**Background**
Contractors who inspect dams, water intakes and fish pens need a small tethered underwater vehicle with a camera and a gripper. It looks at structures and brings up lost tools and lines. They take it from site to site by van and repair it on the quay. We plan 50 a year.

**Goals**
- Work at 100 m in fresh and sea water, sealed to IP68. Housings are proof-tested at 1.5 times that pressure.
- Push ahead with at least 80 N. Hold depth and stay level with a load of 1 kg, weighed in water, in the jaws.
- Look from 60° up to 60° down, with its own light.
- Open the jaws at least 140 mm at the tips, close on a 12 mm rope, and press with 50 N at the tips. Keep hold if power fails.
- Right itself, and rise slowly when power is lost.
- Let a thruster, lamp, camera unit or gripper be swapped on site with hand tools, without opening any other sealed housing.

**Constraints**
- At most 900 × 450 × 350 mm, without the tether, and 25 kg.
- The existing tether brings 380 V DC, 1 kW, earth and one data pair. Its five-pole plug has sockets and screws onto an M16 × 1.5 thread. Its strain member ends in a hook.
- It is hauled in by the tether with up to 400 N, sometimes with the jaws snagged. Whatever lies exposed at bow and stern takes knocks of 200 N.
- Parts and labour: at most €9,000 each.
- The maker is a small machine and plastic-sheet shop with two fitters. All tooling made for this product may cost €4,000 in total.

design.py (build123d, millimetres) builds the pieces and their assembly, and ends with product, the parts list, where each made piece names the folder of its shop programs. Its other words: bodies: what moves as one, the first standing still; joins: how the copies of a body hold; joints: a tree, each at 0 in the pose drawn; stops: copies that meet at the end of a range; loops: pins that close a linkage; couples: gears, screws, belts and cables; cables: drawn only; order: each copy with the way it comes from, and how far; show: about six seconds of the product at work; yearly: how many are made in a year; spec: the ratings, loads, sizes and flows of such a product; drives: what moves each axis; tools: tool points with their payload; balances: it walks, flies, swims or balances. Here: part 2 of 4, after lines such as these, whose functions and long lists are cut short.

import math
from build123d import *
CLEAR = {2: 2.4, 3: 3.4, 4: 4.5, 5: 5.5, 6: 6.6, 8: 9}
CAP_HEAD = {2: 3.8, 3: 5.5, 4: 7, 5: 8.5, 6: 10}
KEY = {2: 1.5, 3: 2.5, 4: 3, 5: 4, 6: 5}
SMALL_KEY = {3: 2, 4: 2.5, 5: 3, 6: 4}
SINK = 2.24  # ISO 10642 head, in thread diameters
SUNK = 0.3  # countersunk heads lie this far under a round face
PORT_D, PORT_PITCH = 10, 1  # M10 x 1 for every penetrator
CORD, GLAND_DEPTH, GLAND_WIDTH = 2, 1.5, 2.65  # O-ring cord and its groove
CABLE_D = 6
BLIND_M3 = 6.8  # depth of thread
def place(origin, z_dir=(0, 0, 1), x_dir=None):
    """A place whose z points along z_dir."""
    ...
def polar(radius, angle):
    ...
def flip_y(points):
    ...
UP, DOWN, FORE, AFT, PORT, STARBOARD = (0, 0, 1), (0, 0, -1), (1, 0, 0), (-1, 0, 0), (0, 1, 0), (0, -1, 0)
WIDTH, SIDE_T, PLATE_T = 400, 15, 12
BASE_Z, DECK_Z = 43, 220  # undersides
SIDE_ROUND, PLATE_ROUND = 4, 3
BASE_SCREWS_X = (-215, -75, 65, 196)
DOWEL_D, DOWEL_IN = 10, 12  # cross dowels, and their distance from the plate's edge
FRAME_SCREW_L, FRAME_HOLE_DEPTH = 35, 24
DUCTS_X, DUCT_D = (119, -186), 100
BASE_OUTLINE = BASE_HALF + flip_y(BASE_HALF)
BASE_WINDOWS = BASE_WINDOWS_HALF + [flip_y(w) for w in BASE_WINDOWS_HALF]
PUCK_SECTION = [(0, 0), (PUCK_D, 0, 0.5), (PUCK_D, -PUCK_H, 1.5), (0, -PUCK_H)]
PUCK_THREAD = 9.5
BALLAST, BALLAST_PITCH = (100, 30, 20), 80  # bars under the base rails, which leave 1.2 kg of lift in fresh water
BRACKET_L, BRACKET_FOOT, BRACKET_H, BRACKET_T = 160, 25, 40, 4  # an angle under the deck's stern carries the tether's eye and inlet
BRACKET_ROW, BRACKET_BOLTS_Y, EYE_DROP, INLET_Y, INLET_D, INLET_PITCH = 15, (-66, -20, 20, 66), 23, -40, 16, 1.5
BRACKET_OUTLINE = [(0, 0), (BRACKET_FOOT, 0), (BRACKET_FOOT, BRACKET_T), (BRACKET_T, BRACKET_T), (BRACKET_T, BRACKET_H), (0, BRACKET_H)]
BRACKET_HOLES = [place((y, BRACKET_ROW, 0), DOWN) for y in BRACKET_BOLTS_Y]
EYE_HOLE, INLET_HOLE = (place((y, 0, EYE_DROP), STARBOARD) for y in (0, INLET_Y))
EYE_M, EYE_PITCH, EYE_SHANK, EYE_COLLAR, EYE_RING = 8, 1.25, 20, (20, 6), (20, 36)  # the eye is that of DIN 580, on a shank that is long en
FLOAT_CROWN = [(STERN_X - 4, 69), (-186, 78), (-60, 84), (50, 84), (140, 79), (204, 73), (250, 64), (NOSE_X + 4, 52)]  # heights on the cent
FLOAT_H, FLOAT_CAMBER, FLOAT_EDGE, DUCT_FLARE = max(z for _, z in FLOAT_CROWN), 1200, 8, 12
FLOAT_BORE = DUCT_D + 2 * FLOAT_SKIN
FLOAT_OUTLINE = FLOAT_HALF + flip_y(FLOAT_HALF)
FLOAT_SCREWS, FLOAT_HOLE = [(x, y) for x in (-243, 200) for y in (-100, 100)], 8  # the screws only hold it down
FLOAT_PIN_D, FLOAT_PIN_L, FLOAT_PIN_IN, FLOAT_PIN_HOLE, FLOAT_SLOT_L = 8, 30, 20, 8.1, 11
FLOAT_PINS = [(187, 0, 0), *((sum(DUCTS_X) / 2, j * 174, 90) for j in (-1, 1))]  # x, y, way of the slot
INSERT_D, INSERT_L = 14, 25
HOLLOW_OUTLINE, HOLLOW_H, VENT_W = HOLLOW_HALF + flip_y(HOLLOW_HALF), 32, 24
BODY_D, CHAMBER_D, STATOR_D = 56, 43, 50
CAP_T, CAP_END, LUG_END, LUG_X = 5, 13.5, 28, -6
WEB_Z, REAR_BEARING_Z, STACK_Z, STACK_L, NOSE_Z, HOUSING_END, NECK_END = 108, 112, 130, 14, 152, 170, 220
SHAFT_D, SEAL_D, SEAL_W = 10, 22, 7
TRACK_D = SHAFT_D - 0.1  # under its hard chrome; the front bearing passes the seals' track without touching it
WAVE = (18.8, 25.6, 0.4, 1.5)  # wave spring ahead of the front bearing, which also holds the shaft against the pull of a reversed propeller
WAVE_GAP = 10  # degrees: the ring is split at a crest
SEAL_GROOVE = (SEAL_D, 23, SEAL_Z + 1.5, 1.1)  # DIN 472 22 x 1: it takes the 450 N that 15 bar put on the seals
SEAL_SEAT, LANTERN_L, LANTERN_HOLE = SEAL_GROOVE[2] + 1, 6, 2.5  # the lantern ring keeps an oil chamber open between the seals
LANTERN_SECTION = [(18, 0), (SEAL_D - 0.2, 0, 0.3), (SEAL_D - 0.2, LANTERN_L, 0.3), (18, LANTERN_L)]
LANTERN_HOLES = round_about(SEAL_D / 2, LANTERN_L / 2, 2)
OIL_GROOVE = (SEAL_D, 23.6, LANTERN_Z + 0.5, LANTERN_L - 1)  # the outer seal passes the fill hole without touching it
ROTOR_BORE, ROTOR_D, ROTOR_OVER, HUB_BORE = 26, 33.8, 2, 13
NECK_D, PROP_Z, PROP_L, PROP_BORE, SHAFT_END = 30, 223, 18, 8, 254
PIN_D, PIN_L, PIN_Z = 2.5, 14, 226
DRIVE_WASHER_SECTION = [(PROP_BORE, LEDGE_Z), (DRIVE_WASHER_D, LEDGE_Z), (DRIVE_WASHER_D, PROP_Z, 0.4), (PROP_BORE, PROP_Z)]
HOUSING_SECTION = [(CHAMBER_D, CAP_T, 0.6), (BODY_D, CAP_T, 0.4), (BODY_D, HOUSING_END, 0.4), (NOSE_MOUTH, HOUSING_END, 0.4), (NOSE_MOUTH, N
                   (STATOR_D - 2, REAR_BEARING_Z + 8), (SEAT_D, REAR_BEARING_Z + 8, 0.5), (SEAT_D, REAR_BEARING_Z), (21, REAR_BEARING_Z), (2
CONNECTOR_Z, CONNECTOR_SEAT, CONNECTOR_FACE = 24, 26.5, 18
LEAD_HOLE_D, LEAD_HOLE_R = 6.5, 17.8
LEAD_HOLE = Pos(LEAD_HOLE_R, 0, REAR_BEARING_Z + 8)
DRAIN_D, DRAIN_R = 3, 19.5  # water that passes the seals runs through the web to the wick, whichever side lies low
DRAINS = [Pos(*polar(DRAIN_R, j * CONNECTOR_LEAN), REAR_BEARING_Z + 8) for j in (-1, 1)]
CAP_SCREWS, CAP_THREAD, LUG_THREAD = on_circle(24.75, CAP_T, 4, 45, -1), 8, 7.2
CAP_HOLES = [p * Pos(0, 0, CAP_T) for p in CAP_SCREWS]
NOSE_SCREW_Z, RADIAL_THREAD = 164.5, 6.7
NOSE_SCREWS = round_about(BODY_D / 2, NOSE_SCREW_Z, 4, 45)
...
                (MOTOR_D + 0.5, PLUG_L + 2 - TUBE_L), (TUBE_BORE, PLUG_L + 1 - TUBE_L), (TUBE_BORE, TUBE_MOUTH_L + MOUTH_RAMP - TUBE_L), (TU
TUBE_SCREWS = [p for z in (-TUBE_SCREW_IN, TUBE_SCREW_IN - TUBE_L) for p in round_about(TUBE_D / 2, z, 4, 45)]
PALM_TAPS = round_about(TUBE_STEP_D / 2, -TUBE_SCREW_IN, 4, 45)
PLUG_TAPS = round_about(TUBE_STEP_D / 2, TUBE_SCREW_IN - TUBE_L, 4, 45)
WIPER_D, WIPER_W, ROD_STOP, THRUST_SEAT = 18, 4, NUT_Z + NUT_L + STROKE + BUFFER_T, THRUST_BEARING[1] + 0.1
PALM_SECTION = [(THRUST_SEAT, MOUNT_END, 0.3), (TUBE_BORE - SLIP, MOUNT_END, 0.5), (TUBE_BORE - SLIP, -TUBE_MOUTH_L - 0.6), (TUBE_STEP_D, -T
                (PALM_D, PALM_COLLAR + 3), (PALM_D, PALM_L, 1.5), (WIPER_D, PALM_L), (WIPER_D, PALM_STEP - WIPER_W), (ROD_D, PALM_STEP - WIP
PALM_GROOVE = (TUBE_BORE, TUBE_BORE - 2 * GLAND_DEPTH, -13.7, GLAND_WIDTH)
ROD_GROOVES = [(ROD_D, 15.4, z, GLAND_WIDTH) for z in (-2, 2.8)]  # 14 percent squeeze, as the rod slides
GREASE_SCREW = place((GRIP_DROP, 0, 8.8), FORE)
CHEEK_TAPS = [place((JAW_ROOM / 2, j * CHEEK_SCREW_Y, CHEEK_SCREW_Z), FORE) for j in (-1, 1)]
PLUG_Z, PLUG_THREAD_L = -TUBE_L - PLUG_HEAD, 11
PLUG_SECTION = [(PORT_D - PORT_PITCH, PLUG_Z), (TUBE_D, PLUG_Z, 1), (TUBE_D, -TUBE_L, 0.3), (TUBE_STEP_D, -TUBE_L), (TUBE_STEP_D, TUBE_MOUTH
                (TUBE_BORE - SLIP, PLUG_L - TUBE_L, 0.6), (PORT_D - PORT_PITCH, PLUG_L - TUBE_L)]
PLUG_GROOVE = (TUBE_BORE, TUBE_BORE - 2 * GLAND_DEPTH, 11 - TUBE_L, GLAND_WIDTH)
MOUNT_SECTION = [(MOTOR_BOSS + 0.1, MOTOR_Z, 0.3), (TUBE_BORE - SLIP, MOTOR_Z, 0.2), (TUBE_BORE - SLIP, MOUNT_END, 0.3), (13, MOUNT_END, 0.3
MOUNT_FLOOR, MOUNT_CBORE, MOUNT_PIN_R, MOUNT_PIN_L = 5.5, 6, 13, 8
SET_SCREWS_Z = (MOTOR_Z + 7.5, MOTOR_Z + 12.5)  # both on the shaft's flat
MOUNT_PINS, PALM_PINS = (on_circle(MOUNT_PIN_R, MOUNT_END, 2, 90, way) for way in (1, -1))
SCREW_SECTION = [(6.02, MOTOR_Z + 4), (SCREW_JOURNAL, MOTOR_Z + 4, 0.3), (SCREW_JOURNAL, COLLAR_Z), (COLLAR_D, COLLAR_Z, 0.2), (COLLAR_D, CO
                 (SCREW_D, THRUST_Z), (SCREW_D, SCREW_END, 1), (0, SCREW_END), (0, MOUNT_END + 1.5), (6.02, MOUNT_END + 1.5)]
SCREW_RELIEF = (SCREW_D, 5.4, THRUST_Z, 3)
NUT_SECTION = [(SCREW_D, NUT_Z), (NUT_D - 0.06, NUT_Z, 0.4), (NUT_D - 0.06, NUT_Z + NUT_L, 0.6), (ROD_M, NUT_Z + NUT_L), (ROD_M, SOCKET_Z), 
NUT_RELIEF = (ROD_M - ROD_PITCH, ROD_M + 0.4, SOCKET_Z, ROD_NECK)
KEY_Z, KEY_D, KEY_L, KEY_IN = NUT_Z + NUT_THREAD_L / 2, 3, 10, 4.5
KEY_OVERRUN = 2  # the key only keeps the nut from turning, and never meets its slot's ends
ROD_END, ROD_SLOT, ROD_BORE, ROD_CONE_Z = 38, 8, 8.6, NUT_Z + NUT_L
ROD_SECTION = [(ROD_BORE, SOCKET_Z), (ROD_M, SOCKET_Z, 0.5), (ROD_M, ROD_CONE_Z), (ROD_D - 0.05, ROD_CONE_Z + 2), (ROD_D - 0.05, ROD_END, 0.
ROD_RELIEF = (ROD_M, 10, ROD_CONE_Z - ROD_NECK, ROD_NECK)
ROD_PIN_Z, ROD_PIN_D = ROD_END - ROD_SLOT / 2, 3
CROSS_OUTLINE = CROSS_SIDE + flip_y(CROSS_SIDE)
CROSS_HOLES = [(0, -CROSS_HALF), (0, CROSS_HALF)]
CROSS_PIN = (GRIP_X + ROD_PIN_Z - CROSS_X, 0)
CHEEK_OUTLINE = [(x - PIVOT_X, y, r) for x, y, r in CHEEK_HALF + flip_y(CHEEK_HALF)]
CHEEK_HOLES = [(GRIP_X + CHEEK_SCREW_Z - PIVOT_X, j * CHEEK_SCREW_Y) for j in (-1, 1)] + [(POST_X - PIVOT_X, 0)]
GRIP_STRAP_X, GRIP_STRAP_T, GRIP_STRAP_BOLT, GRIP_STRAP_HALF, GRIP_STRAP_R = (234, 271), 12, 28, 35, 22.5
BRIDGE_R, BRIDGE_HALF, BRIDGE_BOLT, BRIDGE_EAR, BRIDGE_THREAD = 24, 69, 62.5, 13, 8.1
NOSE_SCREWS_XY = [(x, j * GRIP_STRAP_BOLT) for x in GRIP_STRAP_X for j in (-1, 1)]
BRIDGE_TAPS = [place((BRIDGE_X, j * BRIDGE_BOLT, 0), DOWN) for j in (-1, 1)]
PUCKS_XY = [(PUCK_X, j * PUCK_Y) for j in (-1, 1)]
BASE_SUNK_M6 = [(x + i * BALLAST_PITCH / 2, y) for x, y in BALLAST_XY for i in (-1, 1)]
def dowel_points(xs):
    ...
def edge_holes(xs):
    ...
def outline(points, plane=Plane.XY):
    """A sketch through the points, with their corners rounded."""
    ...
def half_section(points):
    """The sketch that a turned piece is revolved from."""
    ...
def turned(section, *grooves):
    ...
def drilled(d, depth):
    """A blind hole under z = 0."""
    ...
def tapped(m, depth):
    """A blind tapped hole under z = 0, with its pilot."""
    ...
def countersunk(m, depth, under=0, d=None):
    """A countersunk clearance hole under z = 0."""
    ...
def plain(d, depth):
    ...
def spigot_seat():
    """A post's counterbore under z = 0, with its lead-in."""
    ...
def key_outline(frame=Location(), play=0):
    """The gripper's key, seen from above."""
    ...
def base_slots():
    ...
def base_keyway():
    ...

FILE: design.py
def make_base_plate():
    with BuildPart() as base:
        extrude(outline(BASE_OUTLINE), PLATE_T, UP)
        for window in BASE_WINDOWS:
            extrude(outline(window), PLATE_T, UP, mode=Mode.SUBTRACT)
        extrude(base_slots(), PLATE_T, UP, mode=Mode.SUBTRACT)
        rims = base.edges().group_by(Axis.Z)
        fillet(rims[0] + rims[-1], PLATE_ROUND)
        with Locations(*dowel_points(BASE_SCREWS_X)):
            Hole(DOWEL_D / 2 + 0.1)
        with Locations(*edge_holes(BASE_SCREWS_X)):
            add(drilled(CLEAR[6], FRAME_HOLE_DEPTH), mode=Mode.SUBTRACT)
        extrude(outline(CHANNEL), TUBE_D / 2 - GRIP_DROP, UP, mode=Mode.SUBTRACT)
        extrude(base_keyway(), KEYWAY_DEPTH, UP, mode=Mode.SUBTRACT)
        with Locations(*[(x, y, PLATE_T) for x, y in BASE_SUNK_M6]):
            add(countersunk(6, PLATE_T), mode=Mode.SUBTRACT)
        with Locations(*NOSE_SCREWS_XY, *PUCKS_XY):
            Hole(CLEAR[5] / 2)
        with Locations(*BRIDGE_TAPS):
            add(tapped(4, BRIDGE_THREAD), mode=Mode.SUBTRACT)
    return base.part


def make_stern_bracket():
    with BuildPart() as bracket:
        extrude(outline(BRACKET_OUTLINE, Plane.YZ), BRACKET_L / 2, FORE, both=True)
        with Locations(*BRACKET_HOLES):
            add(plain(CLEAR[6], BRACKET_T), mode=Mode.SUBTRACT)
        with Locations(EYE_HOLE):
            add(plain(CLEAR[EYE_M], BRACKET_T), mode=Mode.SUBTRACT)
        with Locations(INLET_HOLE):
            add(plain(INLET_D + 0.5, BRACKET_T), mode=Mode.SUBTRACT)
    return bracket.part


def crown_line():
    return Edge.make_spline([Vector(x, z) for x, z in FLOAT_CROWN])


def hollow_outline():
    with BuildSketch() as sketch:
        add(outline(HOLLOW_OUTLINE))
        with Locations((sum(DUCTS_X) / 2, 0)):  # lets the air out into the ducts
            SlotCenterToCenter(DUCTS_X[0] - DUCTS_X[1], VENT_W)
    return sketch.sketch


def make_float():
    """Rigid cross-linked PVC foam of 150 kg/m3, which crushes at 30 bar. Its 0.4 glass skin and the paint are not drawn, and bring the ducts to 100"""
    top, reach = FLOAT_H, 12
    camber_axis = Axis((0, 0, top - FLOAT_CAMBER), FORE)
    (x0, z0), (x1, z1) = FLOAT_CROWN[0], FLOAT_CROWN[-1]
    with BuildPart() as foam:
        extrude(outline(FLOAT_OUTLINE), top + 5, UP)
        with BuildSketch(Plane.XZ, mode=Mode.PRIVATE) as crown:
            with BuildLine():
                add(crown_line())
                Polyline((x1, z1), (x1, 2 * top), (x0, 2 * top), (x0, z0))
            make_face()
        revolve(crown.sketch.rotate(camber_axis, -reach), camber_axis, 2 * reach, mode=Mode.SUBTRACT)
        fillet(foam.faces().sort_by(Axis.Z)[-1].edges(), FLOAT_EDGE)
        with Locations(*[(x, 0) for x in DUCTS_X]):
            Hole(FLOAT_BORE / 2)
        fillet([e for w in foam.faces().sort_by(Axis.Z)[-1].inner_wires() for e in w.edges()], DUCT_FLARE)
        extrude(hollow_outline(), HOLLOW_H, UP, mode=Mode.SUBTRACT)
        with Locations(*[place((x, y, 0), DOWN) for x, y in FLOAT_SCREWS]):
            add(plain(INSERT_D, INSERT_L), mode=Mode.SUBTRACT)
        with Locations(*[place((x, y, 0), DOWN) for x, y, _ in FLOAT_PINS]):
            add(plain(FLOAT_PIN_HOLE, FLOAT_PIN_IN), mode=Mode.SUBTRACT)
    return foam.part


INSERT_SECTION = [(0, -INSERT_L), (INSERT_D - 0.3, -INSERT_L, 1), (INSERT_D - 0.3, 0, 0.4), (0, 0)]
INSERT_GROOVES = [(INSERT_D, 11, z, 3) for z in (-20, -14, -8)]  # keys for the resin
INSERT_THREAD = 15


def make_float_insert():
    with BuildPart() as insert:
        add(turned(INSERT_SECTION, *INSERT_GROOVES))
        add(tapped(6, INSERT_THREAD), mode=Mode.SUBTRACT)
    return insert.part


def make_trim_weight():
    with BuildPart() as puck:
        revolve(half_section(PUCK_SECTION), Axis.Z)
        add(tapped(5, PUCK_THREAD), mode=Mode.SUBTRACT)
    return puck.part


BALLAST_TAPS = [Pos(i * BALLAST_PITCH / 2, 0) for i in (-1, 1)]


def make_ballast_bar():
    with BuildPart() as bar:
        Box(*BALLAST, align=(Align.CENTER, Align.CENTER, Align.MAX))
        with Locations(*BALLAST_TAPS):
            Hole(6 / 2)
    return bar.part


# ================================================================ Thruster
def make_thruster_housing():
    with BuildPart() as housing:
        revolve(half_section(HOUSING_SECTION), Axis.Z)
        with Locations(*CAP_SCREWS):
            add(tapped(3, CAP_THREAD), mode=Mode.SUBTRACT)
        with Locations(*NOSE_SCREWS):
            add(countersunk(3, 4, SUNK), mode=Mode.SUBTRACT)
        with Locations(place((BODY_D / 2, 0, CONNECTOR_Z), FORE)):
            add(plain(CONNECTOR_FACE, BODY_D / 2 - CONNECTOR_SEAT), mode=Mode.SUBTRACT)
            add(plain(PORT_D, 10), mode=Mode.SUBTRACT)
        with Locations(LEAD_HOLE):
            add(plain(LEAD_HOLE_D, REAR_BEARING_Z + 9 - WEB_Z), mode=Mode.SUBTRACT)
        with Locations(*DRAINS):
            add(plain(DRAIN_D, REAR_BEARING_Z + 9 - WEB_Z), mode=Mode.SUBTRACT)
    return housing.part


def make_thruster_nose():
    with BuildPart() as nose:
        add(turned(NOSE_SECTION, NOSE_GROOVE, SEAL_GROOVE, OIL_GROOVE))
        with Locations(OIL_SCREW):
            add(countersunk(3, OIL_HOLE_L, SUNK, d=3), mode=Mode.SUBTRACT)
        with Locations(*NOSE_TAPS):
            add(tapped(3, RADIAL_THREAD), mode=Mode.SUBTRACT)
        with Locations(*STRUT_TAPS):
            add(plain(STRUT_M, NECK_D / 2 - 3), mode=Mode.SUBTRACT)
    return nose.part


def make_lantern_ring():
    with BuildPart() as lantern:
        revolve(half_section(LANTERN_SECTION), Axis.Z)
        with Locations(*LANTERN_HOLES):
            add(plain(LANTERN_HOLE, SEAL_D / 4), mode=Mode.SUBTRACT)
    return lantern.part


def make_thruster_cap():
    with BuildPart() as cap:
        add(turned(CAP_SECTION, CAP_GROOVE))
        with Locations((LUG_X, 0, CAP_END)):  # the lug that is left carries the driver
            Box(BODY_D, BODY_D, LUG_END, align=(Align.MIN, Align.CENTER, Align.MIN), mode=Mode.SUBTRACT)
        with Locations(*LUG_TAPS):
            add(tapped(3, LUG_THREAD), mode=Mode.SUBTRACT)
        with Locations(*CAP_HOLES):
            add(plain(3.2, CAP_T), mode=Mode.SUBTRACT)
    return cap.part


def wick_outline():
    with BuildSketch() as sketch:
        Circle(CHAMBER_D / 2)
        with Locations((LUG_X + BOARD_T - WICK_NIP, 0)):
            Rectangle(CHAMBER_D, BODY_D, align=(Align.MAX, Align.CENTER), mode=Mode.SUBTRACT)
    return sketch.sketch


def make_leak_wick():
    with BuildPart() as wick:
        extrude(wick_outline(), WICK_T, UP)
    return wick.part


def make_thruster_shaft():
    with BuildPart() as shaft:
        add(turned(SHAFT_SECTION, SHAFT_RELIEF, LEDGE_RELIEF))
        with Locations(place((0, 0, PIN_Z), FORE)):
            Hole((PIN_D - 0.02) / 2)
    return shaft.part


def make_drive_washer():
    return turned(DRIVE_WASHER_SECTION)


def make_rotor_hub():
    return turned(HUB_SECTION)


def blade_section(radius, chord, thick, hand):
    angle = hand * math.degrees(math.atan2(PROP_PITCH, 2 * math.pi * radius))
    with BuildSketch(Plane(origin=(radius, 0, BLADE_Z), x_dir=(0, *polar(1, angle)), z_dir=FORE)) as section:
        with BuildLine():
            for start in (0, 180):  # back and face
                EllipticalCenterArc((0, 0), chord / 2, thick / 2, start, arc_size=180)
        make_face()
    return section.sketch


def propeller(bore, hand):
    radius = bore / 2 - TIP_GAP
    with BuildPart() as blade:
        loft([blade_section(part * radius, chord, thick, hand) for part, chord, thick in BLADE_ROWS])
        with Locations((0, 0, BLADE_Z)):
            Cylinder(radius, 2 * PROP_L, rotation=(0, 0, 180), mode=Mode.INTERSECT)
    with BuildPart() as prop:
        revolve(half_section(PROP_HUB), Axis.Z)
        with PolarLocations(0, BLADES, 25):
            add(blade.part)
        with Locations((0, 0, PROP_Z)):
            Hole(PROP_BORE / 2)
            Box(PIN_L + 1, PIN_D + 0.3, 2 * (PIN_Z - PROP_Z) + PIN_D + 0.5, mode=Mode.SUBTRACT)  # slot for the drive pin
    return prop.part


def make_stern_propeller_right():
    return propeller(NOZZLE_BORE, 1)


def make_stern_propeller_left():
    return propeller(NOZZLE_BORE, -1)


def make_lift_propeller_right():
    return propeller(DUCT_D, 1)


def make_lift_propeller_left():
    return propeller(DUCT_D, -1)


def make_nozzle():
    with BuildPart() as nozzle:
        revolve(half_section(NOZZLE_SECTION), Axis.Z)
        with Locations(*NOZZLE_SCREWS):
            add(countersunk(3, 6, SUNK), mode=Mode.SUBTRACT)
    return nozzle.part


def make_nozzle_strut():
    with BuildPart() as strut:
        add(turned(STRUT_SECTION, STRUT_RELIEF))
        with Locations((0, 0, STRUT_L)):
            add(tapped(3, BLIND_M3), mode=Mode.SUBTRACT)
        with Locations(TOMMY_HOLE):
            Hole(TOMMY_D / 2)
    return strut.part


def make_driver_board():
    with BuildPart() as board:
        with BuildSketch():
            Rectangle(*DRIVER[:2])
            with Locations(*DRIVER_HOLES):
                Circle(3.2 / 2, mode=Mode.SUBTRACT)
        extrude(amount=DRIVER[2])
    return board.part


def bored_outline(points, bore):
    with BuildSketch() as sketch:
        add(outline(points))
        Circle(bore / 2, mode=Mode.SUBTRACT)
    return sketch.sketch


PYLON_TAPS = [place((u, SPLIT, w), STARBOARD) for u, w in PYLON_BOLTS]
PYLON_FOOT_TAPS = [place((u, PYLON_H, w), PORT) for u, w in PYLON_FEET]
PYLON_CAP_HOLES = [place((u, -PYLON_CAP_H, w), STARBOARD) for u, w in PYLON_BOLTS]
CLAMP_THREAD, FOOT_THREAD = 16, 14.5


def make_pylon():
    with BuildPart() as pylon:
        extrude(bored_outline(PYLON_OUTLINE, BODY_D), PYLON_L, UP)
        with Locations(*PYLON_TAPS):
            add(tapped(4, CLAMP_THREAD), mode=Mode.SUBTRACT)
        with Locations(*PYLON_FOOT_TAPS):
            add(plain(6, PYLON_FOOT_T + 1), mode=Mode.SUBTRACT)
    return pylon.part


def pylon_cap_outline():
    return strap_outline(PYLON_CAP_R, BODY_D, PYLON_HALF, -SPLIT, -PYLON_CAP_H, 4.2)


def make_pylon_cap():
    with BuildPart() as cap:
        extrude(pylon_cap_outline(), PYLON_L, UP)
        with Locations(*PYLON_CAP_HOLES):
            add(plain(CLEAR[4], PYLON_CAP_H), mode=Mode.SUBTRACT)
    return cap.part


def spider_outline(bore=BODY_D):
    with BuildSketch() as sketch:
        Circle(SPIDER_R)
        for x, y in SPIDER_PADS:
            Rectangle(math.hypot(x, y), SPIDER_ARM, math.degrees(math.atan2(y, x)), align=(Align.MIN, Align.CENTER))
        with Locations(*SPIDER_PADS):
            Circle(SPIDER_PAD)
        Rectangle(SPIDER_LUG, 2 * SPIDER_LUG_HALF, align=(Align.MAX, Align.CENTER))
        fillet(sketch.vertices().filter_by(lambda v: abs(v.Y) > 1 and abs(v.Y) < SPIDER_REACH - 1 and v.X > 1 - SPIDER_LUG), SPIDER_FILLET)
        Circle(bore / 2, mode=Mode.SUBTRACT)
        Rectangle(SPIDER_LUG, SPIDER_SLIT, align=(Align.MAX, Align.CENTER), mode=Mode.SUBTRACT)
    return sketch.sketch


SPIDER_SCREW = place((-SPIDER_PINCH, -SPIDER_LUG_HALF, SPIDER_T / 2), STARBOARD)


def make_duct_spider():
    with BuildPart() as spider:
        extrude(spider_outline(), SPIDER_T, UP)
        with Locations(*[(x, y, SPIDER_T) for x, y in SPIDER_PADS]):
            Hole(CLEAR[6] / 2)
            add(spigot_seat(), mode=Mode.SUBTRACT)
        with Locations(SPIDER_SCREW):
            add(plain(CLEAR[4], SPIDER_LUG_HALF), mode=Mode.SUBTRACT)
            add(plain(4, 2 * SPIDER_LUG_HALF), mode=Mode.SUBTRACT)
    return spider.part


def make_spider_post():
    with BuildPart() as post:
        revolve(half_section(STANDOFF_SECTION), Axis.Z)
        with Locations(place((0, 0, -SPIGOT_L), DOWN), Pos(0, 0, STANDOFF_L + SPIGOT_L)):
            add(tapped(6, STANDOFF_THREAD), mode=Mode.SUBTRACT)
    return post.part


# ================================================================ Electronics can
def make_can_tube():
    with BuildPart() as tube:
        add(turned(CAN_SECTION, *CAN_GROOVES))
        with Locations(*CAN_SCREWS):
            add(countersunk(4, 6, SUNK), mode=Mode.SUBTRACT)
    return tube.part

def can_cap():
    with BuildPart() as cap:
        add(turned(LID_SECTION, *LID_GROOVES))
        with Locations(*LID_TAPS):
            add(tapped(4, LID_THREAD), mode=Mode.SUBTRACT)
        with BuildSketch(Plane.XY.offset(LID_FLANGE)):
            with Locations(*PRY_SLOTS):
                Circle(PRY_D / 2)
        extrude(amount=-PRY_W, mode=Mode.SUBTRACT)
    return cap.part


def make_can_front_cap():
    with BuildPart() as cap:
        add(can_cap())
        with Locations(*FRONT_PORTS):
            add(plain(PORT_D, LID_PLATE), mode=Mode.SUBTRACT)
        with Locations(*PILLAR_TAPS, *RESISTOR_TAPS):
            add(tapped(3, BLIND_M3), mode=Mode.SUBTRACT)
    return cap.part


def make_can_rear_cap():
    with BuildPart() as cap:
        add(can_cap())
        with Locations(ANODE_TAP):
            add(tapped(4, POD_THREAD), mode=Mode.SUBTRACT)
        with Locations(TETHER_PORT, SENSOR_PORT, VENT_PORT):
            add(plain(PORT_D, LID_PLATE), mode=Mode.SUBTRACT)
        with Locations(*BRICK_TAPS, EARTH_TAP):
            add(tapped(3, BLIND_M3), mode=Mode.SUBTRACT)
    return cap.part


def make_control_board():
    with BuildPart() as board:
        with BuildSketch():
            Circle(CONTROL_D / 2)
            with PolarLocations(PILLAR_R, 4, 45):
                Circle(3.2 / 2, mode=Mode.SUBTRACT)
            with Locations(CONTROL_FEED):
                with GridLocations(FEED_PITCH, 1, 2, 1):
                    Circle(FEED_HOLE / 2, mode=Mode.SUBTRACT)
        extrude(amount=BOARD_T)
    return board.part


def tray_outline():
    with BuildSketch() as sketch:
        Circle(TRAY_D / 2)
        with PolarLocations(PILLAR_R, 4, 45):
            Circle(CLEAR[3] / 2, mode=Mode.SUBTRACT)
        with Locations(TRAY_WAY):
            Circle(TRAY_WAY_D / 2, mode=Mode.SUBTRACT)
    return sketch.sketch


def make_modem_tray():
    with BuildPart() as tray:
        extrude(tray_outline(), TRAY_T, UP)
        with Locations(*MODEM_TAPS):
            Hole(3 / 2)
    return tray.part


SADDLE_TAPS = [place((i * SADDLE_BOLT, SPLIT, SADDLE_T / 2), STARBOARD) for i in (-1, 1)]
SADDLE_FOOT_TAPS = [place((i * SADDLE_FOOT, SADDLE_H, SADDLE_T / 2), PORT) for i in (-1, 1)]
STRAP_HOLES = [place((i * SADDLE_BOLT, -STRAP_EAR, SADDLE_T / 2), STARBOARD) for i in (-1, 1)]


def make_can_saddle():
    with BuildPart() as saddle:
        extrude(bored_outline(SADDLE_OUTLINE, SADDLE_BORE), SADDLE_T, UP)
        with Locations(*SADDLE_TAPS):
            add(tapped(5, CLAMP_THREAD), mode=Mode.SUBTRACT)
        with Locations(*SADDLE_FOOT_TAPS):
            add(tapped(6, FOOT_THREAD), mode=Mode.SUBTRACT)
    return saddle.part


def strap_outline(ring, bore, half, top, ear, corner):
    """A band under a round body, with an ear on each side between the heights top and ear."""
    with BuildSketch() as sketch:
        Circle(ring)
        with Locations((0, (top + ear) / 2)):
            Rectangle(2 * half, top - ear)
        with Locations((0, top)):
            Rectangle(2 * half, 2 * ring, align=(Align.CENTER, Align.MIN), mode=Mode.SUBTRACT)
        fillet(sketch.vertices().filter_by(lambda v: abs(v.Y - ear) < 0.01 and abs(v.X) < half - 0.01), corner)
        Circle(bore / 2, mode=Mode.SUBTRACT)
    return sketch.sketch


def can_strap_outline():
    return strap_outline(STRAP_R, SADDLE_BORE, SADDLE_HALF, -SPLIT, -STRAP_EAR, 3.2)


def make_can_strap():
    with BuildPart() as strap:
        extrude(can_strap_outline(), SADDLE_T, UP)
        with Locations(*STRAP_HOLES):
            add(plain(CLEAR[5], STRAP_EAR), mode=Mode.SUBTRACT)
    return strap.part


# ================================================================ Camera pod
DOME_GROOVE = (DOME_RING - 0.2, DOME_RING - 0.2 + 2 * GLAND_WIDTH, POD_FACE - GLAND_DEPTH, GLAND_DEPTH)
POD_THREAD, RING_THREAD = 6.1, 7.3


def make_pod_body():
    with BuildPart() as pod:
        add(turned(POD_SECTION, DOME_GROOVE))
        with Locations(*RING_TAPS):
            add(tapped(3, RING_THREAD), mode=Mode.SUBTRACT)
        with Locations(*YOKE_TAPS):
            add(tapped(3, BLIND_M3), mode=Mode.SUBTRACT)
        with Locations(*POD_TAPS):
            add(tapped(4, POD_THREAD), mode=Mode.SUBTRACT)
        with Locations(POD_PORT):
            add(plain(PORT_D, POD_BACK), mode=Mode.SUBTRACT)
    return pod.part


def make_dome_ring():
    with BuildPart() as ring:
        revolve(half_section(RING_SECTION), Axis.Z)
        with Locations((0, 0, RING_END)):
            with PolarLocations(RING_SCREW_R, len(RING_TAPS)):
                CounterBoreHole(CLEAR[3] / 2, RING_CBORE / 2, RING_END - RING_SEAT)
    return ring.part


def dome_section():
    inner = DOME_R - DOME_T
    with BuildSketch(Plane.XZ) as sketch:
        with BuildLine():
            Polyline((inner, DOME_Z), (inner + DOME_DRAFT, POD_FACE), (DOME_FLANGE_D / 2, POD_FACE), (DOME_FLANGE_D / 2, POD_FACE + DOME_FLANGE_T), (DOME_ROOT, POD_FACE + DOME_FLANGE_T), (DOME_R, DOME_Z))
            CenterArc((0, DOME_Z), DOME_R, 0, 90)
            Line((0, DOME_Z + DOME_R), (0, DOME_Z + inner))
            CenterArc((0, DOME_Z), inner, 0, 90)
        make_face()
    return sketch.sketch


def make_dome():
    with BuildPart() as dome:
        revolve(dome_section(), Axis.Z)
    return dome.part


POD_BAR_HOLES = [place((i * POD_BAR_PITCH / 2, 0, -POD_BAR[2]), DOWN) for i in (-1, 1)]
POD_BAR_TAPS = [place((i * POD_BAR_FEET / 2, POD_BAR[1] / 2, -POD_BAR[2] / 2 - 2), PORT) for i in (-1, 1)]


def make_pod_bar():
    with BuildPart() as bar:
        Box(*POD_BAR, align=(Align.CENTER, Align.CENTER, Align.MAX))
        with Locations(*POD_BAR_HOLES):
            add(plain(CLEAR[4], POD_BAR[2]), mode=Mode.SUBTRACT)
        with Locations(*POD_BAR_TAPS):
            add(plain(6, POD_BAR[1]), mode=Mode.SUBTRACT)
    return bar.part


IDLE_ARM_Y, IDLE_ARM_T, SERVO_ARM_T = 0.5 - CRADLE_IN, 6, 7
CRADLE_FACE = Plane((CRADLE_X, 0, -CAMERA_DROP), PORT, FORE)


def make_camera_yoke():
    with BuildPart() as yoke:
        with BuildSketch(Plane.YZ.offset(YOKE_BACK)):
            with Locations(((IDLE_ARM_Y + YOKE_T) / 2, 0)):
                RectangleRounded(YOKE_T - IDLE_ARM_Y + 4, 2 * YOKE_SCREW[1] + 10, 4)
            with Locations(*[(YOKE_SCREW[0], i * YOKE_SCREW[1]) for i in (-1, 1)]):
                Circle(CLEAR[3] / 2, mode=Mode.SUBTRACT)
        extrude(amount=YOKE_T)
        with BuildSketch(Plane.XZ.offset(-YOKE_T)):  # the arm that holds the servo
            Circle(YOKE_NOSE)
            Rectangle(2 * YOKE_NOSE, 2 * YOKE_HALF, mode=Mode.INTERSECT)
            Rectangle(-YOKE_BACK, 2 * YOKE_HALF, align=(Align.MAX, Align.CENTER))
            with Locations((SERVO_MID, 0)):
                Rectangle(SERVO[0] + 0.5, SERVO[1] + 0.5, mode=Mode.SUBTRACT)
            with Locations(*[(x, 0) for x in SERVO_HOLES]):
                Circle(1.7 / 2, mode=Mode.SUBTRACT)
        extrude(amount=SERVO_ARM_T)
        with BuildSketch(Plane.XZ.offset(-IDLE_ARM_Y)):  # the arm that holds the bush
            Circle(IDLE_ARM_T)
            Rectangle(-YOKE_BACK, 2 * IDLE_ARM_T, align=(Align.MAX, Align.CENTER))
            Circle(1.7 / 2, mode=Mode.SUBTRACT)
        extrude(amount=-IDLE_ARM_T)
    return yoke.part


def make_camera_cradle():
    with BuildPart() as cradle:
        with BuildSketch(CRADLE_FACE):
            RectangleRounded(2 * (CRADLE_IN + CRADLE_T), CRADLE_H, 3)
            Circle(LENS_D / 2 + 2, mode=Mode.SUBTRACT)
        extrude(amount=CRADLE_PLATE)
        with BuildSketch(Plane.XZ.offset(CRADLE_IN), Plane.XZ.offset(-CRADLE_IN - CRADLE_T)):
            Circle(HORN_D / 2 + 1)
            Rectangle(CRADLE_X, HORN_D + 2, align=(Align.MIN, Align.CENTER))
            Circle(BUSH_D / 2 + 0.1, mode=Mode.SUBTRACT)
        extrude(amount=CRADLE_T)
        with Locations(*[place((0, CRADLE_IN + CRADLE_T, i * HORN_HOLES), PORT) for i in (-1, 1)]):
            add(plain(CLEAR[2], CRADLE_T), mode=Mode.SUBTRACT)
        with BuildSketch(CRADLE_FACE):
            with GridLocations(CAMERA_HOLES, CAMERA_HOLES, 2, 2):
                Circle(5.5 / 2)
                Circle(1.7 / 2, mode=Mode.SUBTRACT)
        extrude(amount=CAMERA_X + BOARD_T - CRADLE_X)
    return cradle.part


def make_tilt_bush():
    return turned(BUSH_SECTION)


# ================================================================ Lamps
def make_lamp_body():
    with BuildPart() as body:
        add(turned(LAMP_SECTION, LAMP_RELIEF, LAMP_GROOVE))
        with Locations(*LED_WAYS):
            add(drilled(LED_WAY_D, LED_WAY_L), mode=Mode.SUBTRACT)
        Cylinder(PORT_D / 2, 2 * LAMP_PORT_THREAD, mode=Mode.SUBTRACT)
    return body.part


def make_lamp_head():
    with BuildPart() as head:
        add(turned(HEAD_SECTION, HEAD_RELIEF))
        with PolarLocations(FLUTE_R, FLUTES):
            Cylinder(FLUTE_D / 2, 2 * LAMP_L, mode=Mode.SUBTRACT)
    return head.part


def lamp_clamp_outline():
    with BuildSketch() as sketch:
        add(strap_outline(LAMP_CLAMP_R, LAMP_D, LAMP_CLAMP_HALF, DECK_Z - LAMP_Z, -LAMP_CLAMP_EAR, 1.6))
        Rectangle(LAMP_CLAMP_HALF, LAMP_CLAMP_SLIT, align=(Align.MIN, Align.CENTER), mode=Mode.SUBTRACT)
    return sketch.sketch


LAMP_CLAMP_HOLES = [place((i * LAMP_CLAMP_BOLT, -LAMP_CLAMP_EAR, LAMP_CLAMP_T / 2), STARBOARD) for i in (-1, 1)]
LAMP_CLAMP_H = DECK_Z - LAMP_Z + LAMP_CLAMP_EAR


def make_lamp_clamp():
    with BuildPart() as clamp:
        extrude(lamp_clamp_outline(), LAMP_CLAMP_T, UP)
        with Locations(*LAMP_CLAMP_HOLES):
            add(plain(CLEAR[4], LAMP_CLAMP_H), mode=Mode.SUBTRACT)
    return clamp.part


# ================================================================ Gripper
def make_gripper_tube():
    with BuildPart() as tube:
        revolve(half_section(TUBE_SECTION), Axis.Z)
        extrude(key_outline(TUBE_KEY_SEAT), TUBE_KEY[2], FORE, mode=Mode.SUBTRACT)
        with Locations(*TUBE_SCREWS):
            add(countersunk(3, 4, SUNK), mode=Mode.SUBTRACT)
    return tube.part


def key_slot():
    with BuildSketch(Plane((0, 0, 0), UP, FORE)) as sketch:
        with Locations((KEY_Z + STROKE / 2, 0)):
            SlotCenterToCenter(STROKE + 2 * KEY_OVERRUN, KEY_D + 0.1)
    return sketch.sketch


def make_gripper_head():
    with BuildPart() as head:
        add(turned(PALM_SECTION, PALM_GROOVE, *ROD_GROOVES))
        for half, z in ((GRIP_DROP, PALM_COLLAR), (JAW_ROOM / 2, PALM_STEP)):  # flats, and the seats of the cheeks
            with Locations((0, 0, z)):
                with PolarLocations(half, 2):
                    Box(PALM_D, PALM_D, PALM_L, align=(Align.MIN, Align.CENTER, Align.MIN), mode=Mode.SUBTRACT)
        with Locations((0, 0, PALM_STEP)):
            Box(PALM_D, PRONG_GAP, PALM_L, align=(Align.CENTER, Align.CENTER, Align.MIN), mode=Mode.SUBTRACT)
        extrude(key_slot(), TUBE_BORE, FORE, mode=Mode.SUBTRACT)
        with Locations(*PALM_TAPS):
            add(tapped(3, RADIAL_THREAD), mode=Mode.SUBTRACT)
        with Locations(*CHEEK_TAPS):
            add(plain(4, JAW_ROOM), mode=Mode.SUBTRACT)
        with Locations(GREASE_SCREW):  # lets grease in behind the wiper
            add(plain(3, GRIP_DROP), mode=Mode.SUBTRACT)
        with Locations(*PALM_PINS):
            add(drilled(2.1, MOUNT_PIN_L / 2 + 1), mode=Mode.SUBTRACT)
    return head.part


def make_gripper_plug():
    with BuildPart() as plug:
        add(turned(PLUG_SECTION, PLUG_GROOVE))
        with Locations(place((0, 0, PLUG_Z), DOWN)):
            add(plain(PORT_D, PLUG_THREAD_L), mode=Mode.SUBTRACT)
        with Locations(*PLUG_TAPS):
            add(tapped(3, RADIAL_THREAD), mode=Mode.SUBTRACT)
    return plug.part


def make_motor_mount():
    with BuildPart() as mount:
        revolve(half_section(MOUNT_SECTION), Axis.Z)
        with Locations((0, 0, MOUNT_END)):
            with PolarLocations(MOTOR_PCD / 2, 4, 45):
                CounterBoreHole(CLEAR[3] / 2, MOUNT_CBORE / 2, MOUNT_END - MOTOR_Z - MOUNT_FLOOR)
        with Locations(*MOUNT_PINS):
            add(drilled(2, MOUNT_PIN_L / 2 + 1), mode=Mode.SUBTRACT)
        with Locations(*[place((TUBE_BORE / 2, 0, z), FORE) for z in SET_SCREWS_Z]):  # let the set screws in
            add(plain(4, TUBE_BORE / 2), mode=Mode.SUBTRACT)
    return mount.part


def make_lead_screw():
    with BuildPart() as screw:
        add(turned(SCREW_SECTION, SCREW_RELIEF))
        with Locations(*[place((6, 0, z), FORE) for z in SET_SCREWS_Z]):
            add(plain(3, 6), mode=Mode.SUBTRACT)
    return screw.part


def make_drive_nut():
    with BuildPart() as nut:
        add(turned(NUT_SECTION, NUT_RELIEF))
        with Locations(place((NUT_D / 2, 0, KEY_Z), FORE)):
            add(plain(KEY_D - 0.02, NUT_D / 2), mode=Mode.SUBTRACT)
    return nut.part


def make_push_rod():
    with BuildPart() as rod:
        add(turned(ROD_SECTION, ROD_RELIEF))
        with Locations((0, 0, ROD_END)):
            Box(CROSS_T + 0.1, 2 * ROD_D, 2 * ROD_SLOT, mode=Mode.SUBTRACT)
        with Locations(place((0, 0, ROD_PIN_Z), FORE)):
            Hole((ROD_PIN_D - 0.02) / 2)
    return rod.part


def make_crosshead():
    with BuildPart() as cross:
        extrude(outline(CROSS_OUTLINE), CROSS_T, UP)
        with Locations(*CROSS_HOLES):
            Hole(PIN_RUNS / 2)
        with Locations(CROSS_PIN):
            Hole((ROD_PIN_D + 0.03) / 2)
    return cross.part


def link_outline():
    with BuildSketch() as sketch:
        with Locations((LINK_L / 2, 0)):
            SlotCenterToCenter(LINK_L, LINK_W)
    return sketch.sketch


def make_jaw_link():
    with BuildPart() as link:
        extrude(link_outline(), LINK_T, UP)
        with Locations((0, 0), (LINK_L, 0)):
            Hole(PIN_RUNS / 2)
    return link.part


def tooth_points():
    """Centres of the notches along the finger's inner edge."""
    rim, points = outline(JAW_OUTLINE).faces()[0].outer_wire(), []
    bite = [p for k in range(2000) if (p := rim.position_at(k / 2000)).X > TEETH_FROM - 3 and p.Y <= BITE_TOP[1] + 0.5 and p.X + p.Y < TIP[0] + 0.5]
    line = Edge.make_spline(sorted(bite, key=lambda p: p.X)[::20])
    for k in range(TEETH):
        at = (3 + k * TOOTH_PITCH) / line.length
        centre = line.position_at(at) + line.tangent_at(at).cross(Vector(UP)) * (TOOTH_D / 2 - TOOTH_DEPTH)
        points.append((round(centre.X, 1), round(centre.Y, 1)))
    return points


def jaw_blank(thick, ear_hole):
    with BuildPart() as jaw:
        extrude(outline(JAW_OUTLINE), thick / 2, UP, both=True)
        extrude(outline(JAW_WINDOW), thick / 2, UP, both=True, mode=Mode.SUBTRACT)
        Hole(PIVOT_D / 2)
        with Locations(EAR):
            Hole(ear_hole / 2)
        with Locations(*tooth_points()):
            Hole(TOOTH_D / 2)
    return jaw.part


JAW_SLOTS = [[(x0, -gap / 2), (x1, -gap / 2), (x1, gap / 2), (x0, gap / 2)]  # for the other jaw's root and the links, and for its finger
             for x0, x1, gap in ((-20, FORK_END, FORK_GAP), (TIP[0] + 12, FINGER_START, FINGER_GAP))]


def make_forked_jaw():
    with BuildPart() as jaw:
        add(jaw_blank(FORK_T, PIN_PRESSED))
        for slot in JAW_SLOTS:
            extrude(outline(slot, Plane.XZ), TIP[0], PORT, both=True, mode=Mode.SUBTRACT)
        for way in (1, -1):
            extrude(outline(FORK_RELIEF, Plane.XY.offset(way * FORK_ROOT_T / 2)), FORK_T, (0, 0, way), mode=Mode.SUBTRACT)
    return jaw.part


FINGER_STEP = [(RAMP_START, ROOT_T / 2), (RAMP_START + RAMP_L, FINGER_T / 2, RAMP_R), (TIP[0] + 5, FINGER_T / 2), (TIP[0] + 5, ROOT_T), (RAMP_START, ROOT_T)]


def make_single_jaw():
    with BuildPart() as jaw:
        add(jaw_blank(ROOT_T, PIN_RUNS))
        for step in (FINGER_STEP, flip_y(FINGER_STEP)):
            extrude(outline(step, Plane.XZ), TIP[0], PORT, both=True, mode=Mode.SUBTRACT)
        for relief, thick in ((HUB_RELIEF, HUB_T), (EAR_RELIEF, EAR_T)):
            for way in (1, -1):
                extrude(outline(relief, Plane.XY.offset(way * thick / 2)), ROOT_T, (0, 0, way), mode=Mode.SUBTRACT)
    return jaw.part


def make_cheek_plate():
    with BuildPart() as cheek:
        extrude(outline(CHEEK_OUTLINE), CHEEK_T, UP)
        Hole(PIVOT_D / 2)
        with Locations(*[(x, y, CHEEK_T) for x, y in CHEEK_HOLES]):
            add(countersunk(4, CHEEK_T), mode=Mode.SUBTRACT)
    return cheek.part


def make_cheek_post():
    return turned(POST_SECTION)


def make_pivot_bolt():
    with BuildPart() as bolt:
        add(turned(BOLT_SECTION, BOLT_RELIEF))
        with Locations(place((0, 0, BOLT_END), DOWN)):
            add(drilled(BOLT_KEY, BOLT_SOCKET + 0.5), mode=Mode.SUBTRACT)
        with BuildSketch(Plane.XY.offset(BOLT_END)):  # a key holds it here while the nut is turned
            RegularPolygon(BOLT_KEY / 2, 6, major_radius=False)
        extrude(amount=BOLT_SOCKET, mode=Mode.SUBTRACT)
    return bolt.part


GRIP_STRAP_TOP = GRIP_DROP - SPLIT
GRIP_STRAP_TAPS = [place((i * GRIP_STRAP_BOLT, GRIP_STRAP_TOP, GRIP_STRAP_T / 2), PORT) for i in (-1, 1)]


def gripper_strap_outline():
    with BuildSketch() as sketch:
        Circle(GRIP_STRAP_R)
        Rectangle(2 * GRIP_STRAP_R, GRIP_STRAP_R, align=(Align.CENTER, Align.MIN))
        with Locations((0, GRIP_STRAP_TOP)):
            Rectangle(2 * GRIP_STRAP_HALF, PLATE_T, align=(Align.CENTER, Align.MAX))
            Rectangle(2 * GRIP_STRAP_HALF, PLATE_T, align=(Align.CENTER, Align.MIN), mode=Mode.SUBTRACT)
        fillet(sketch.vertices().filter_by(lambda v: abs(v.Y - GRIP_STRAP_TOP + PLATE_T) < 0.01 and abs(v.X) < GRIP_STRAP_HALF - 1), 1.6)
        Circle(TUBE_D / 2, mode=Mode.SUBTRACT)
    return sketch.sketch


def make_gripper_strap():
    with BuildPart() as strap:
        extrude(gripper_strap_outline(), GRIP_STRAP_T, UP)
        with Locations(*GRIP_STRAP_TAPS):
            add(plain(5, PLATE_T), mode=Mode.SUBTRACT)
    return strap.part


BRIDGE_HOLES = [place((i * BRIDGE_BOLT, GRIP_DROP - BRIDGE_EAR, GRIP_STRAP_T / 2), STARBOARD) for i in (-1, 1)]


def bridge_outline():
    with BuildSketch() as sketch:
        Circle(BRIDGE_R)
        with Locations((0, GRIP_DROP)):
            Rectangle(2 * BRIDGE_HALF, BRIDGE_EAR, align=(Align.CENTER, Align.MAX))
        fillet(sketch.vertices().filter_by(lambda v: v.Y > 1 and abs(v.X) < BRIDGE_HALF - 1), 3.2)
        Circle(TUBE_D / 2 + 0.1, mode=Mode.SUBTRACT)
    return sketch.sketch


def make_gripper_bridge():
    with BuildPart() as bridge:
        extrude(bridge_outline(), GRIP_STRAP_T, UP)
        with Locations(*BRIDGE_HOLES):
            add(plain(CLEAR[4], BRIDGE_EAR), mode=Mode.SUBTRACT)
    return bridge.part


# ================================================================ Bought parts
def with_socket(section, key, top, depth):
    with BuildPart() as screw:
        revolve(half_section(section), Axis.Z)
        with BuildSketch(Plane.XY.offset(top)):
            RegularPolygon(key / 2, 6, major_radius=False)
        extrude(amount=-depth, mode=Mode.SUBTRACT)
    return screw.part


def cap_screw(m, length):
    return with_socket([(0, -length), (m, -length, 0.12 * m), (m, 0), (CAP_HEAD[m], 0), (CAP_HEAD[m], m, 0.1 * m), (0, m)], KEY[m], m, 0.55 * m)


def sunk_screw(m, length):
    return with_socket([(0, -length), (m, -length, 0.1 * m), (m, (1 - SINK) * m / 2), (SINK * m, 0), (0, 0)], SMALL_KEY[m], 0, 0.45 * m)


def button_screw(m, length):
    return with_socket([(0, -length), (m, -length, 0.12 * m), (m, 0), (1.9 * m, 0), (1.9 * m, 0.55 * m, -0.46 * m), (0, 0.55 * m)], SMALL_KEY[m], 0.55 * m, 0.35 * m)


def pan_screw(d, length, head, high):
    with BuildPart() as screw:
        revolve(half_section([(0, -length), (0.3 * d, -length), (d, 0.6 * d - length), (d, 0), (head, 0), (head, high, -0.5 * high), (0, high)]), Axis.Z)
        with Locations((0, 0, high)):
            with PolarLocations(0, 2, angular_range=180):
                Box(0.5 * head, 0.12 * head, high, mode=Mode.SUBTRACT)
    return screw.part


def make_set_screw():
    return with_socket([(0, -3), (3, -3, 0.35), (3, 0), (0, 0)], 1.5, 0, 1.2)


def lock_nut(m, flats, hexagon, high):
    with BuildPart() as nut:
        with BuildSketch():
            RegularPolygon(flats / 2, 6, major_radius=False)
        extrude(amount=hexagon)
        revolve(half_section([(0, hexagon), (flats - 0.5, hexagon), (flats - 0.5, high, -0.8), (0, high)]), Axis.Z)
        Hole(m / 2)
    return nut.part


def ring(bore, outside, width):
    return turned([(bore, 0), (outside, 0), (outside, width), (bore, width)])


def dowel(d, length):
    return turned([(0, 0), (d, 0, 0.1 * d), (d, length, 0.1 * d), (0, length)])

def o_ring(bore, cord):
    with BuildPart() as seal:
        Torus((bore + cord) / 2, cord / 2)
    return seal.part


def inner_ring(bearing):
    bore, _, width, inner = bearing
    return turned([(bore, 0), (inner, 0), (inner, width), (bore, width)], (inner, inner - 2, width / 2 - 1.5, 3))


def outer_ring(bearing):
    """With the seals, and the balls as a ridge in the inner ring's track."""
    _, outside, width, inner = bearing
    balls = [(inner + 0.2, width / 2 + 1.45), (inner - 1.9, width / 2 + 1.45), (inner - 1.9, width / 2 - 1.45), (inner + 0.2, width / 2 - 1.45)]
    return turned([(inner + 0.2, 0.3), (outside - 4, 0.3), (outside - 4, 0), (outside, 0, 0.3), (outside, width, 0.3), (outside - 4, width), (outside - 4, width - 0.3), (inner + 0.2, width - 0.3), *balls])


def make_shaft_washer():
    return ring(THRUST_BEARING[0], THRUST_BEARING[1] - 0.2, THRUST_WASHER)


def make_housing_washer():
    """With the ball cage."""
    bore, outside, height = THRUST_BEARING
    back = height - THRUST_WASHER
    return turned([(bore + 1, THRUST_WASHER), (outside - 1, THRUST_WASHER), (outside - 1, back), (outside, back), (outside, height), (bore + 0.2, height), (bore + 0.2, back), (bore + 1, back)])


def make_wave_spring():
    bore, outside, strip, height = WAVE
    with BuildPart() as spring:
        for angles in ([WAVE_GAP / 2, *range(10, 181, 10)], [*range(180, 351, 10), 360 - WAVE_GAP / 2]):
            with BuildSketch(*[Plane.XZ.rotated((0, 0, a)) * Pos((bore + outside) / 4, height / 2 + polar((height - strip) / 2, 3 * a)[0]) for a in angles]):
                Rectangle((outside - bore) / 2, strip)
            loft(ruled=True)
    return spring.part


def make_cross_dowel():
    with BuildPart() as barrel:
        revolve(half_section([(0, 0), (DOWEL_D, 0, 0.5), (DOWEL_D, -PLATE_T, 0.5), (0, -PLATE_T)]), Axis.Z)
        with Locations(place((0, 0, -PLATE_T / 2), FORE)):
            Hole(6 / 2)
        Box(2 * DOWEL_D, 1.5, 3, mode=Mode.SUBTRACT)
    return barrel.part


def make_tether_eye():
    with BuildPart() as eye:
        (collar, high), (inner, outer) = EYE_COLLAR, EYE_RING
        revolve(half_section([(0, -EYE_SHANK), (EYE_M, -EYE_SHANK, 0.8), (EYE_M, 0), (collar, 0), (collar, high / 2), (collar - high, high), (0, high)]), Axis.Z)
        with Locations(place((0, 0, outer / 2 + 0.5), PORT)):
            Torus((outer + inner) / 4, (outer - inner) / 4)
    return eye.part


def make_tube_key():
    with BuildPart() as key:
        extrude(key_outline(), TUBE_KEY[2], UP)
    return key.part


def make_shaft_seal():
    wide = SEAL_D - TRACK_D
    lip = [(0.93, 0), (1, 0.1), (1, 0.9), (0.93, 1), (0.74, 1), (0.72, 0.28), (0.35, 0.28), (0.38, 0.9), (0.25, 0.95), (0, 0.72), (0.22, 0.28), (0.24, 0)]
    return turned([(TRACK_D + a * wide, b * SEAL_W) for a, b in lip])


def make_seal_circlip():
    with BuildPart() as clip:
        with BuildSketch():
            Circle(SEAL_GROOVE[1] / 2)
            with Locations((0, -0.5)):
                Circle(9.5, mode=Mode.SUBTRACT)
            with Locations((0, -8.5)):
                RectangleRounded(12.6, 4, 1)  # the lugs
            Circle(SEAL_GROOVE[1] / 2, mode=Mode.INTERSECT)
            Rectangle(5.1, SEAL_D, align=(Align.CENTER, Align.MAX), mode=Mode.SUBTRACT)
            with Locations((-4.5, -8.3), (4.5, -8.3)):
                Circle(2 / 2, mode=Mode.SUBTRACT)
        extrude(amount=1)
    return clip.part


def make_rod_wiper():
    return turned([(ROD_D + 1.5, 0), (WIPER_D, 0), (WIPER_D, WIPER_W), (ROD_D + 2, WIPER_W), (ROD_D + 0.6, WIPER_W + 1), (ROD_D - 0.05, WIPER_W + 1)])


def make_stator():
    with BuildPart() as stator:
        revolve(half_section([(35, 0), (37.6, 0), (37.6, -4, 1.2), (46, -4, 1.2), (46, 0), (STATOR_D - 0.05, 0), (STATOR_D - 0.05, STACK_L), (46, STACK_L), (46, STACK_L + 4, 1.2), (37.6, STACK_L + 4, 1.2), (37.6, STACK_L), (35, STACK_L)]), Axis.Z)
        with Locations((0, 0, STACK_L / 2)):
            with PolarLocations(35 / 2, 18):
                Box(2.4, 1.2, STACK_L, mode=Mode.SUBTRACT)  # slot mouths
    return stator.part


def make_magnet_ring():
    return ring(ROTOR_BORE, ROTOR_D, STACK_L + 2 * ROTOR_OVER)


PENETRATOR_L, PENETRATOR_THREAD, CONNECTOR_L, CONNECTOR_THREAD, CABLE_WAY = 22, 9, 40, 5, CABLE_D + 0.3
SHELL_D, SHELL_BORE, SHELL_FLOOR, SHELL_END, SLEEVE_Z, BOOT_Z, CONTACT_D, CONTACT_R, CONTACT_L = 14, 10.5, 9, 18, 8, 24, 1.5, 3.2, 7
GRIPPER_PINS, THRUSTER_PINS, POD_PINS, LAMP_PINS = 3, 4, 5, 6  # with the key midway between two pins, no plug goes onto another circuit's receptacle
SHELL_KEY = (0.7, 1.2)  # height, width


def fitting(thread_d, thread_l, flats, body, way=0):
    """A bulkhead fitting: thread under z = 0, a hexagon on the face, and a round body."""
    with BuildPart() as part:
        with BuildSketch():
            RegularPolygon(flats / 2, 6, major_radius=False)
        extrude(amount=6)
        revolve(half_section([(0, -thread_l), (thread_d, -thread_l, 0.5), (thread_d, 3), *body, (0, body[-1][1])]), Axis.Z)
        if way:
            Hole(way / 2)
    return part.part


def make_penetrator():
    return fitting(PORT_D, PENETRATOR_THREAD, 14, [(13.5, 6), (13.5, PENETRATOR_L, 2)], CABLE_WAY)


def receptacle(thread_l, pins):
    """Pins in a keyed shell: the load has the pins, and the live cable the sockets."""
    with BuildPart() as part:
        add(fitting(PORT_D, thread_l, 15, [(SHELL_D, 6), (SHELL_D, SHELL_END, 0.5), (SHELL_BORE, SHELL_END), (SHELL_BORE, SHELL_FLOOR)]))
        with BuildSketch(Plane.XY.offset(SHELL_FLOOR)):
            with PolarLocations(CONTACT_R, pins, 180 / pins):
                Circle(CONTACT_D / 2)
        extrude(amount=CONTACT_L)
        with Locations((SHELL_BORE / 2, 0, SHELL_FLOOR)):
            Box(2 * SHELL_KEY[0], SHELL_KEY[1], SHELL_END - SHELL_FLOOR - 0.5, align=(Align.CENTER, Align.CENTER, Align.MIN))
    return part.part


def make_thruster_connector():
    return receptacle(CONNECTOR_THREAD, THRUSTER_PINS)


def cable_plug(pins):
    insert = SHELL_BORE - 0.1
    with BuildPart() as plug:
        revolve(half_section([(0, SHELL_FLOOR), (insert, SHELL_FLOOR, 0.5), (insert, SHELL_END), (SHELL_D, SHELL_END), (SHELL_D, SLEEVE_Z), (20, SLEEVE_Z, 1), (20, BOOT_Z, 1), (16, BOOT_Z), (12, CONNECTOR_L),
                              (CABLE_WAY, CONNECTOR_L), (CABLE_WAY, BOOT_Z), (0, BOOT_Z)]), Axis.Z)
        with BuildSketch(Plane.XY.offset(SHELL_FLOOR)):
            with PolarLocations(CONTACT_R, pins, 180 / pins):
                Circle(CONTACT_D / 2 + 0.05)
        extrude(amount=CONTACT_L + 0.5, mode=Mode.SUBTRACT)
        with Locations((SHELL_BORE / 2, 0, SHELL_FLOOR)):
            Box(2 * SHELL_KEY[0] + 0.2, SHELL_KEY[1] + 0.1, SHELL_END - SHELL_FLOOR, align=(Align.CENTER, Align.CENTER, Align.MIN), mode=Mode.SUBTRACT)
    return plug.part


INLET_THREAD, INLET_TAIL, INLET_WELL, INLET_NUT, SENSOR_THREAD = 22, 16, 12, (24, 5), 13


def make_tether_inlet():
    """Shrouded pins; the tether's plug has the sockets."""
    with BuildPart() as inlet:
        add(fitting(INLET_D, INLET_THREAD, 21, [(14, 6), (10, INLET_TAIL), (CABLE_WAY, INLET_TAIL), (CABLE_WAY, 6)]))
        with BuildSketch(Plane.XY.offset(-INLET_THREAD)):
            Circle(INLET_D / 2 - 2)
        extrude(amount=INLET_WELL, mode=Mode.SUBTRACT)
        with BuildSketch(Plane.XY.offset(INLET_WELL - INLET_THREAD)):
            with PolarLocations(CONTACT_R + 0.5, 5):
                Circle(CONTACT_D / 2)
        extrude(amount=-CONTACT_L)
    return inlet.part


def make_inlet_nut():
    with BuildPart() as nut:
        with BuildSketch():
            RegularPolygon(INLET_NUT[0] / 2, 6, major_radius=False)
            Circle(INLET_D / 2, mode=Mode.SUBTRACT)
        extrude(amount=INLET_NUT[1])
    return nut.part


def make_anode():
    return turned([(CLEAR[4], 0), (ANODE_D, 0), (ANODE_D - 3, ANODE_H, -3), (9, ANODE_H), (9, ANODE_FLOOR), (CLEAR[4], ANODE_FLOOR)])


def make_depth_sensor():
    with BuildPart() as sensor:
        add(fitting(PORT_D, SENSOR_THREAD, 15, [(13, 6), (13, 10, 1)]))
        with Locations((0, 0, 10)):
            Hole(1.5, 4)
    return sensor.part


def make_vent_plug():
    return fitting(PORT_D, PENETRATOR_THREAD, 15, [(13, 6), (13, 14, 1.5)])


def make_converter():
    with BuildPart() as brick:
        Box(*BRICK, align=(Align.CENTER, Align.CENTER, Align.MIN))
        with GridLocations(*BRICK_HOLES, 2, 2):
            Hole(CLEAR[3] / 2)
    return brick.part


def feed_outline(inset, z):
    """Two bevelled corners key the plug."""
    x, y, bevel = FEED_SHELL[0] / 2 - inset, FEED_SHELL[1] / 2 - inset, 2.5 - inset / 2
    side = [(-x, -y), (x - bevel, -y), (x, bevel - y)]
    return outline(side + flip_y(side), Plane.XY.offset(z))


def make_feed_inlet():
    high = FEED_SHELL[2]
    with BuildPart() as inlet:
        extrude(feed_outline(0, 0), high, UP)
        extrude(feed_outline(FEED_WALL, high), FEED_DEPTH, DOWN, mode=Mode.SUBTRACT)
        with Locations(*FEED_PINS):
            Cylinder(FEED_PIN / 2, high - 1, align=(Align.CENTER, Align.CENTER, Align.MIN))
            Cylinder(FEED_HOLE / 2 - 0.1, 2 * BOARD_T, align=(Align.CENTER, Align.CENTER, Align.MAX))  # solder tails
    return inlet.part


def make_feed_plug():
    high = FEED_SHELL[2]
    with BuildPart() as plug:
        extrude(feed_outline(0, high), FEED_END - high, UP)
        extrude(feed_outline(FEED_WALL + 0.05, high), FEED_DEPTH, DOWN)
        with Locations(*FEED_PINS):
            Cylinder(FEED_PIN / 2, high, align=(Align.CENTER, Align.CENTER, Align.MIN), mode=Mode.SUBTRACT)
    return plug.part


def make_brake_resistor():
    length, width, high = RESISTOR
    with BuildPart() as resistor:
        Box(*RESISTOR, align=(Align.CENTER, Align.CENTER, Align.MIN))
        chamfer(resistor.edges().filter_by(Axis.X).group_by(Axis.Z)[-1], 3)
        with BuildSketch():
            for x, y in RESISTOR_HOLES:
                with Locations((x, math.copysign(RESISTOR_FOOT[0] / 4, y))):
                    Rectangle(length - 2 * abs(x), RESISTOR_FOOT[0] / 2)
            with Locations(*RESISTOR_HOLES):
                Circle(3.2 / 2, mode=Mode.SUBTRACT)
        extrude(amount=RESISTOR_FOOT[1])
        with Locations(place((0, 0, high / 2), FORE)):
            Cylinder(1, RESISTOR_TAGS)
    return resistor.part


def make_earth_tag():
    with BuildPart() as tag:
        with BuildSketch():
            Circle(3)
            Rectangle(11, 3.4, align=(Align.MAX, Align.CENTER))
            Circle(3.2 / 2, mode=Mode.SUBTRACT)
        extrude(amount=TAG_T)
    return tag.part


MODEM_FLANGE = 2


def make_modem():
    with BuildPart() as modem:
        Box(*MODEM, align=(Align.CENTER, Align.CENTER, Align.MIN))
        Box(MODEM_HOLES + 8, 10, MODEM_FLANGE, align=(Align.CENTER, Align.CENTER, Align.MIN))
        with GridLocations(MODEM_HOLES, 1, 2, 1):
            Hole(CLEAR[3] / 2)
    return modem.part


def pillar(length):
    with BuildPart() as post:
        with BuildSketch():
            RegularPolygon(5.5 / 2, 6, major_radius=False)
        extrude(amount=length)
        Cylinder(3 / 2, 6, align=(Align.CENTER, Align.CENTER, Align.MAX))
        with Locations((0, 0, length)):
            Hole(3 / 2, 6)
    return post.part


SERVO_COLLAR = SERVO_UP + 4
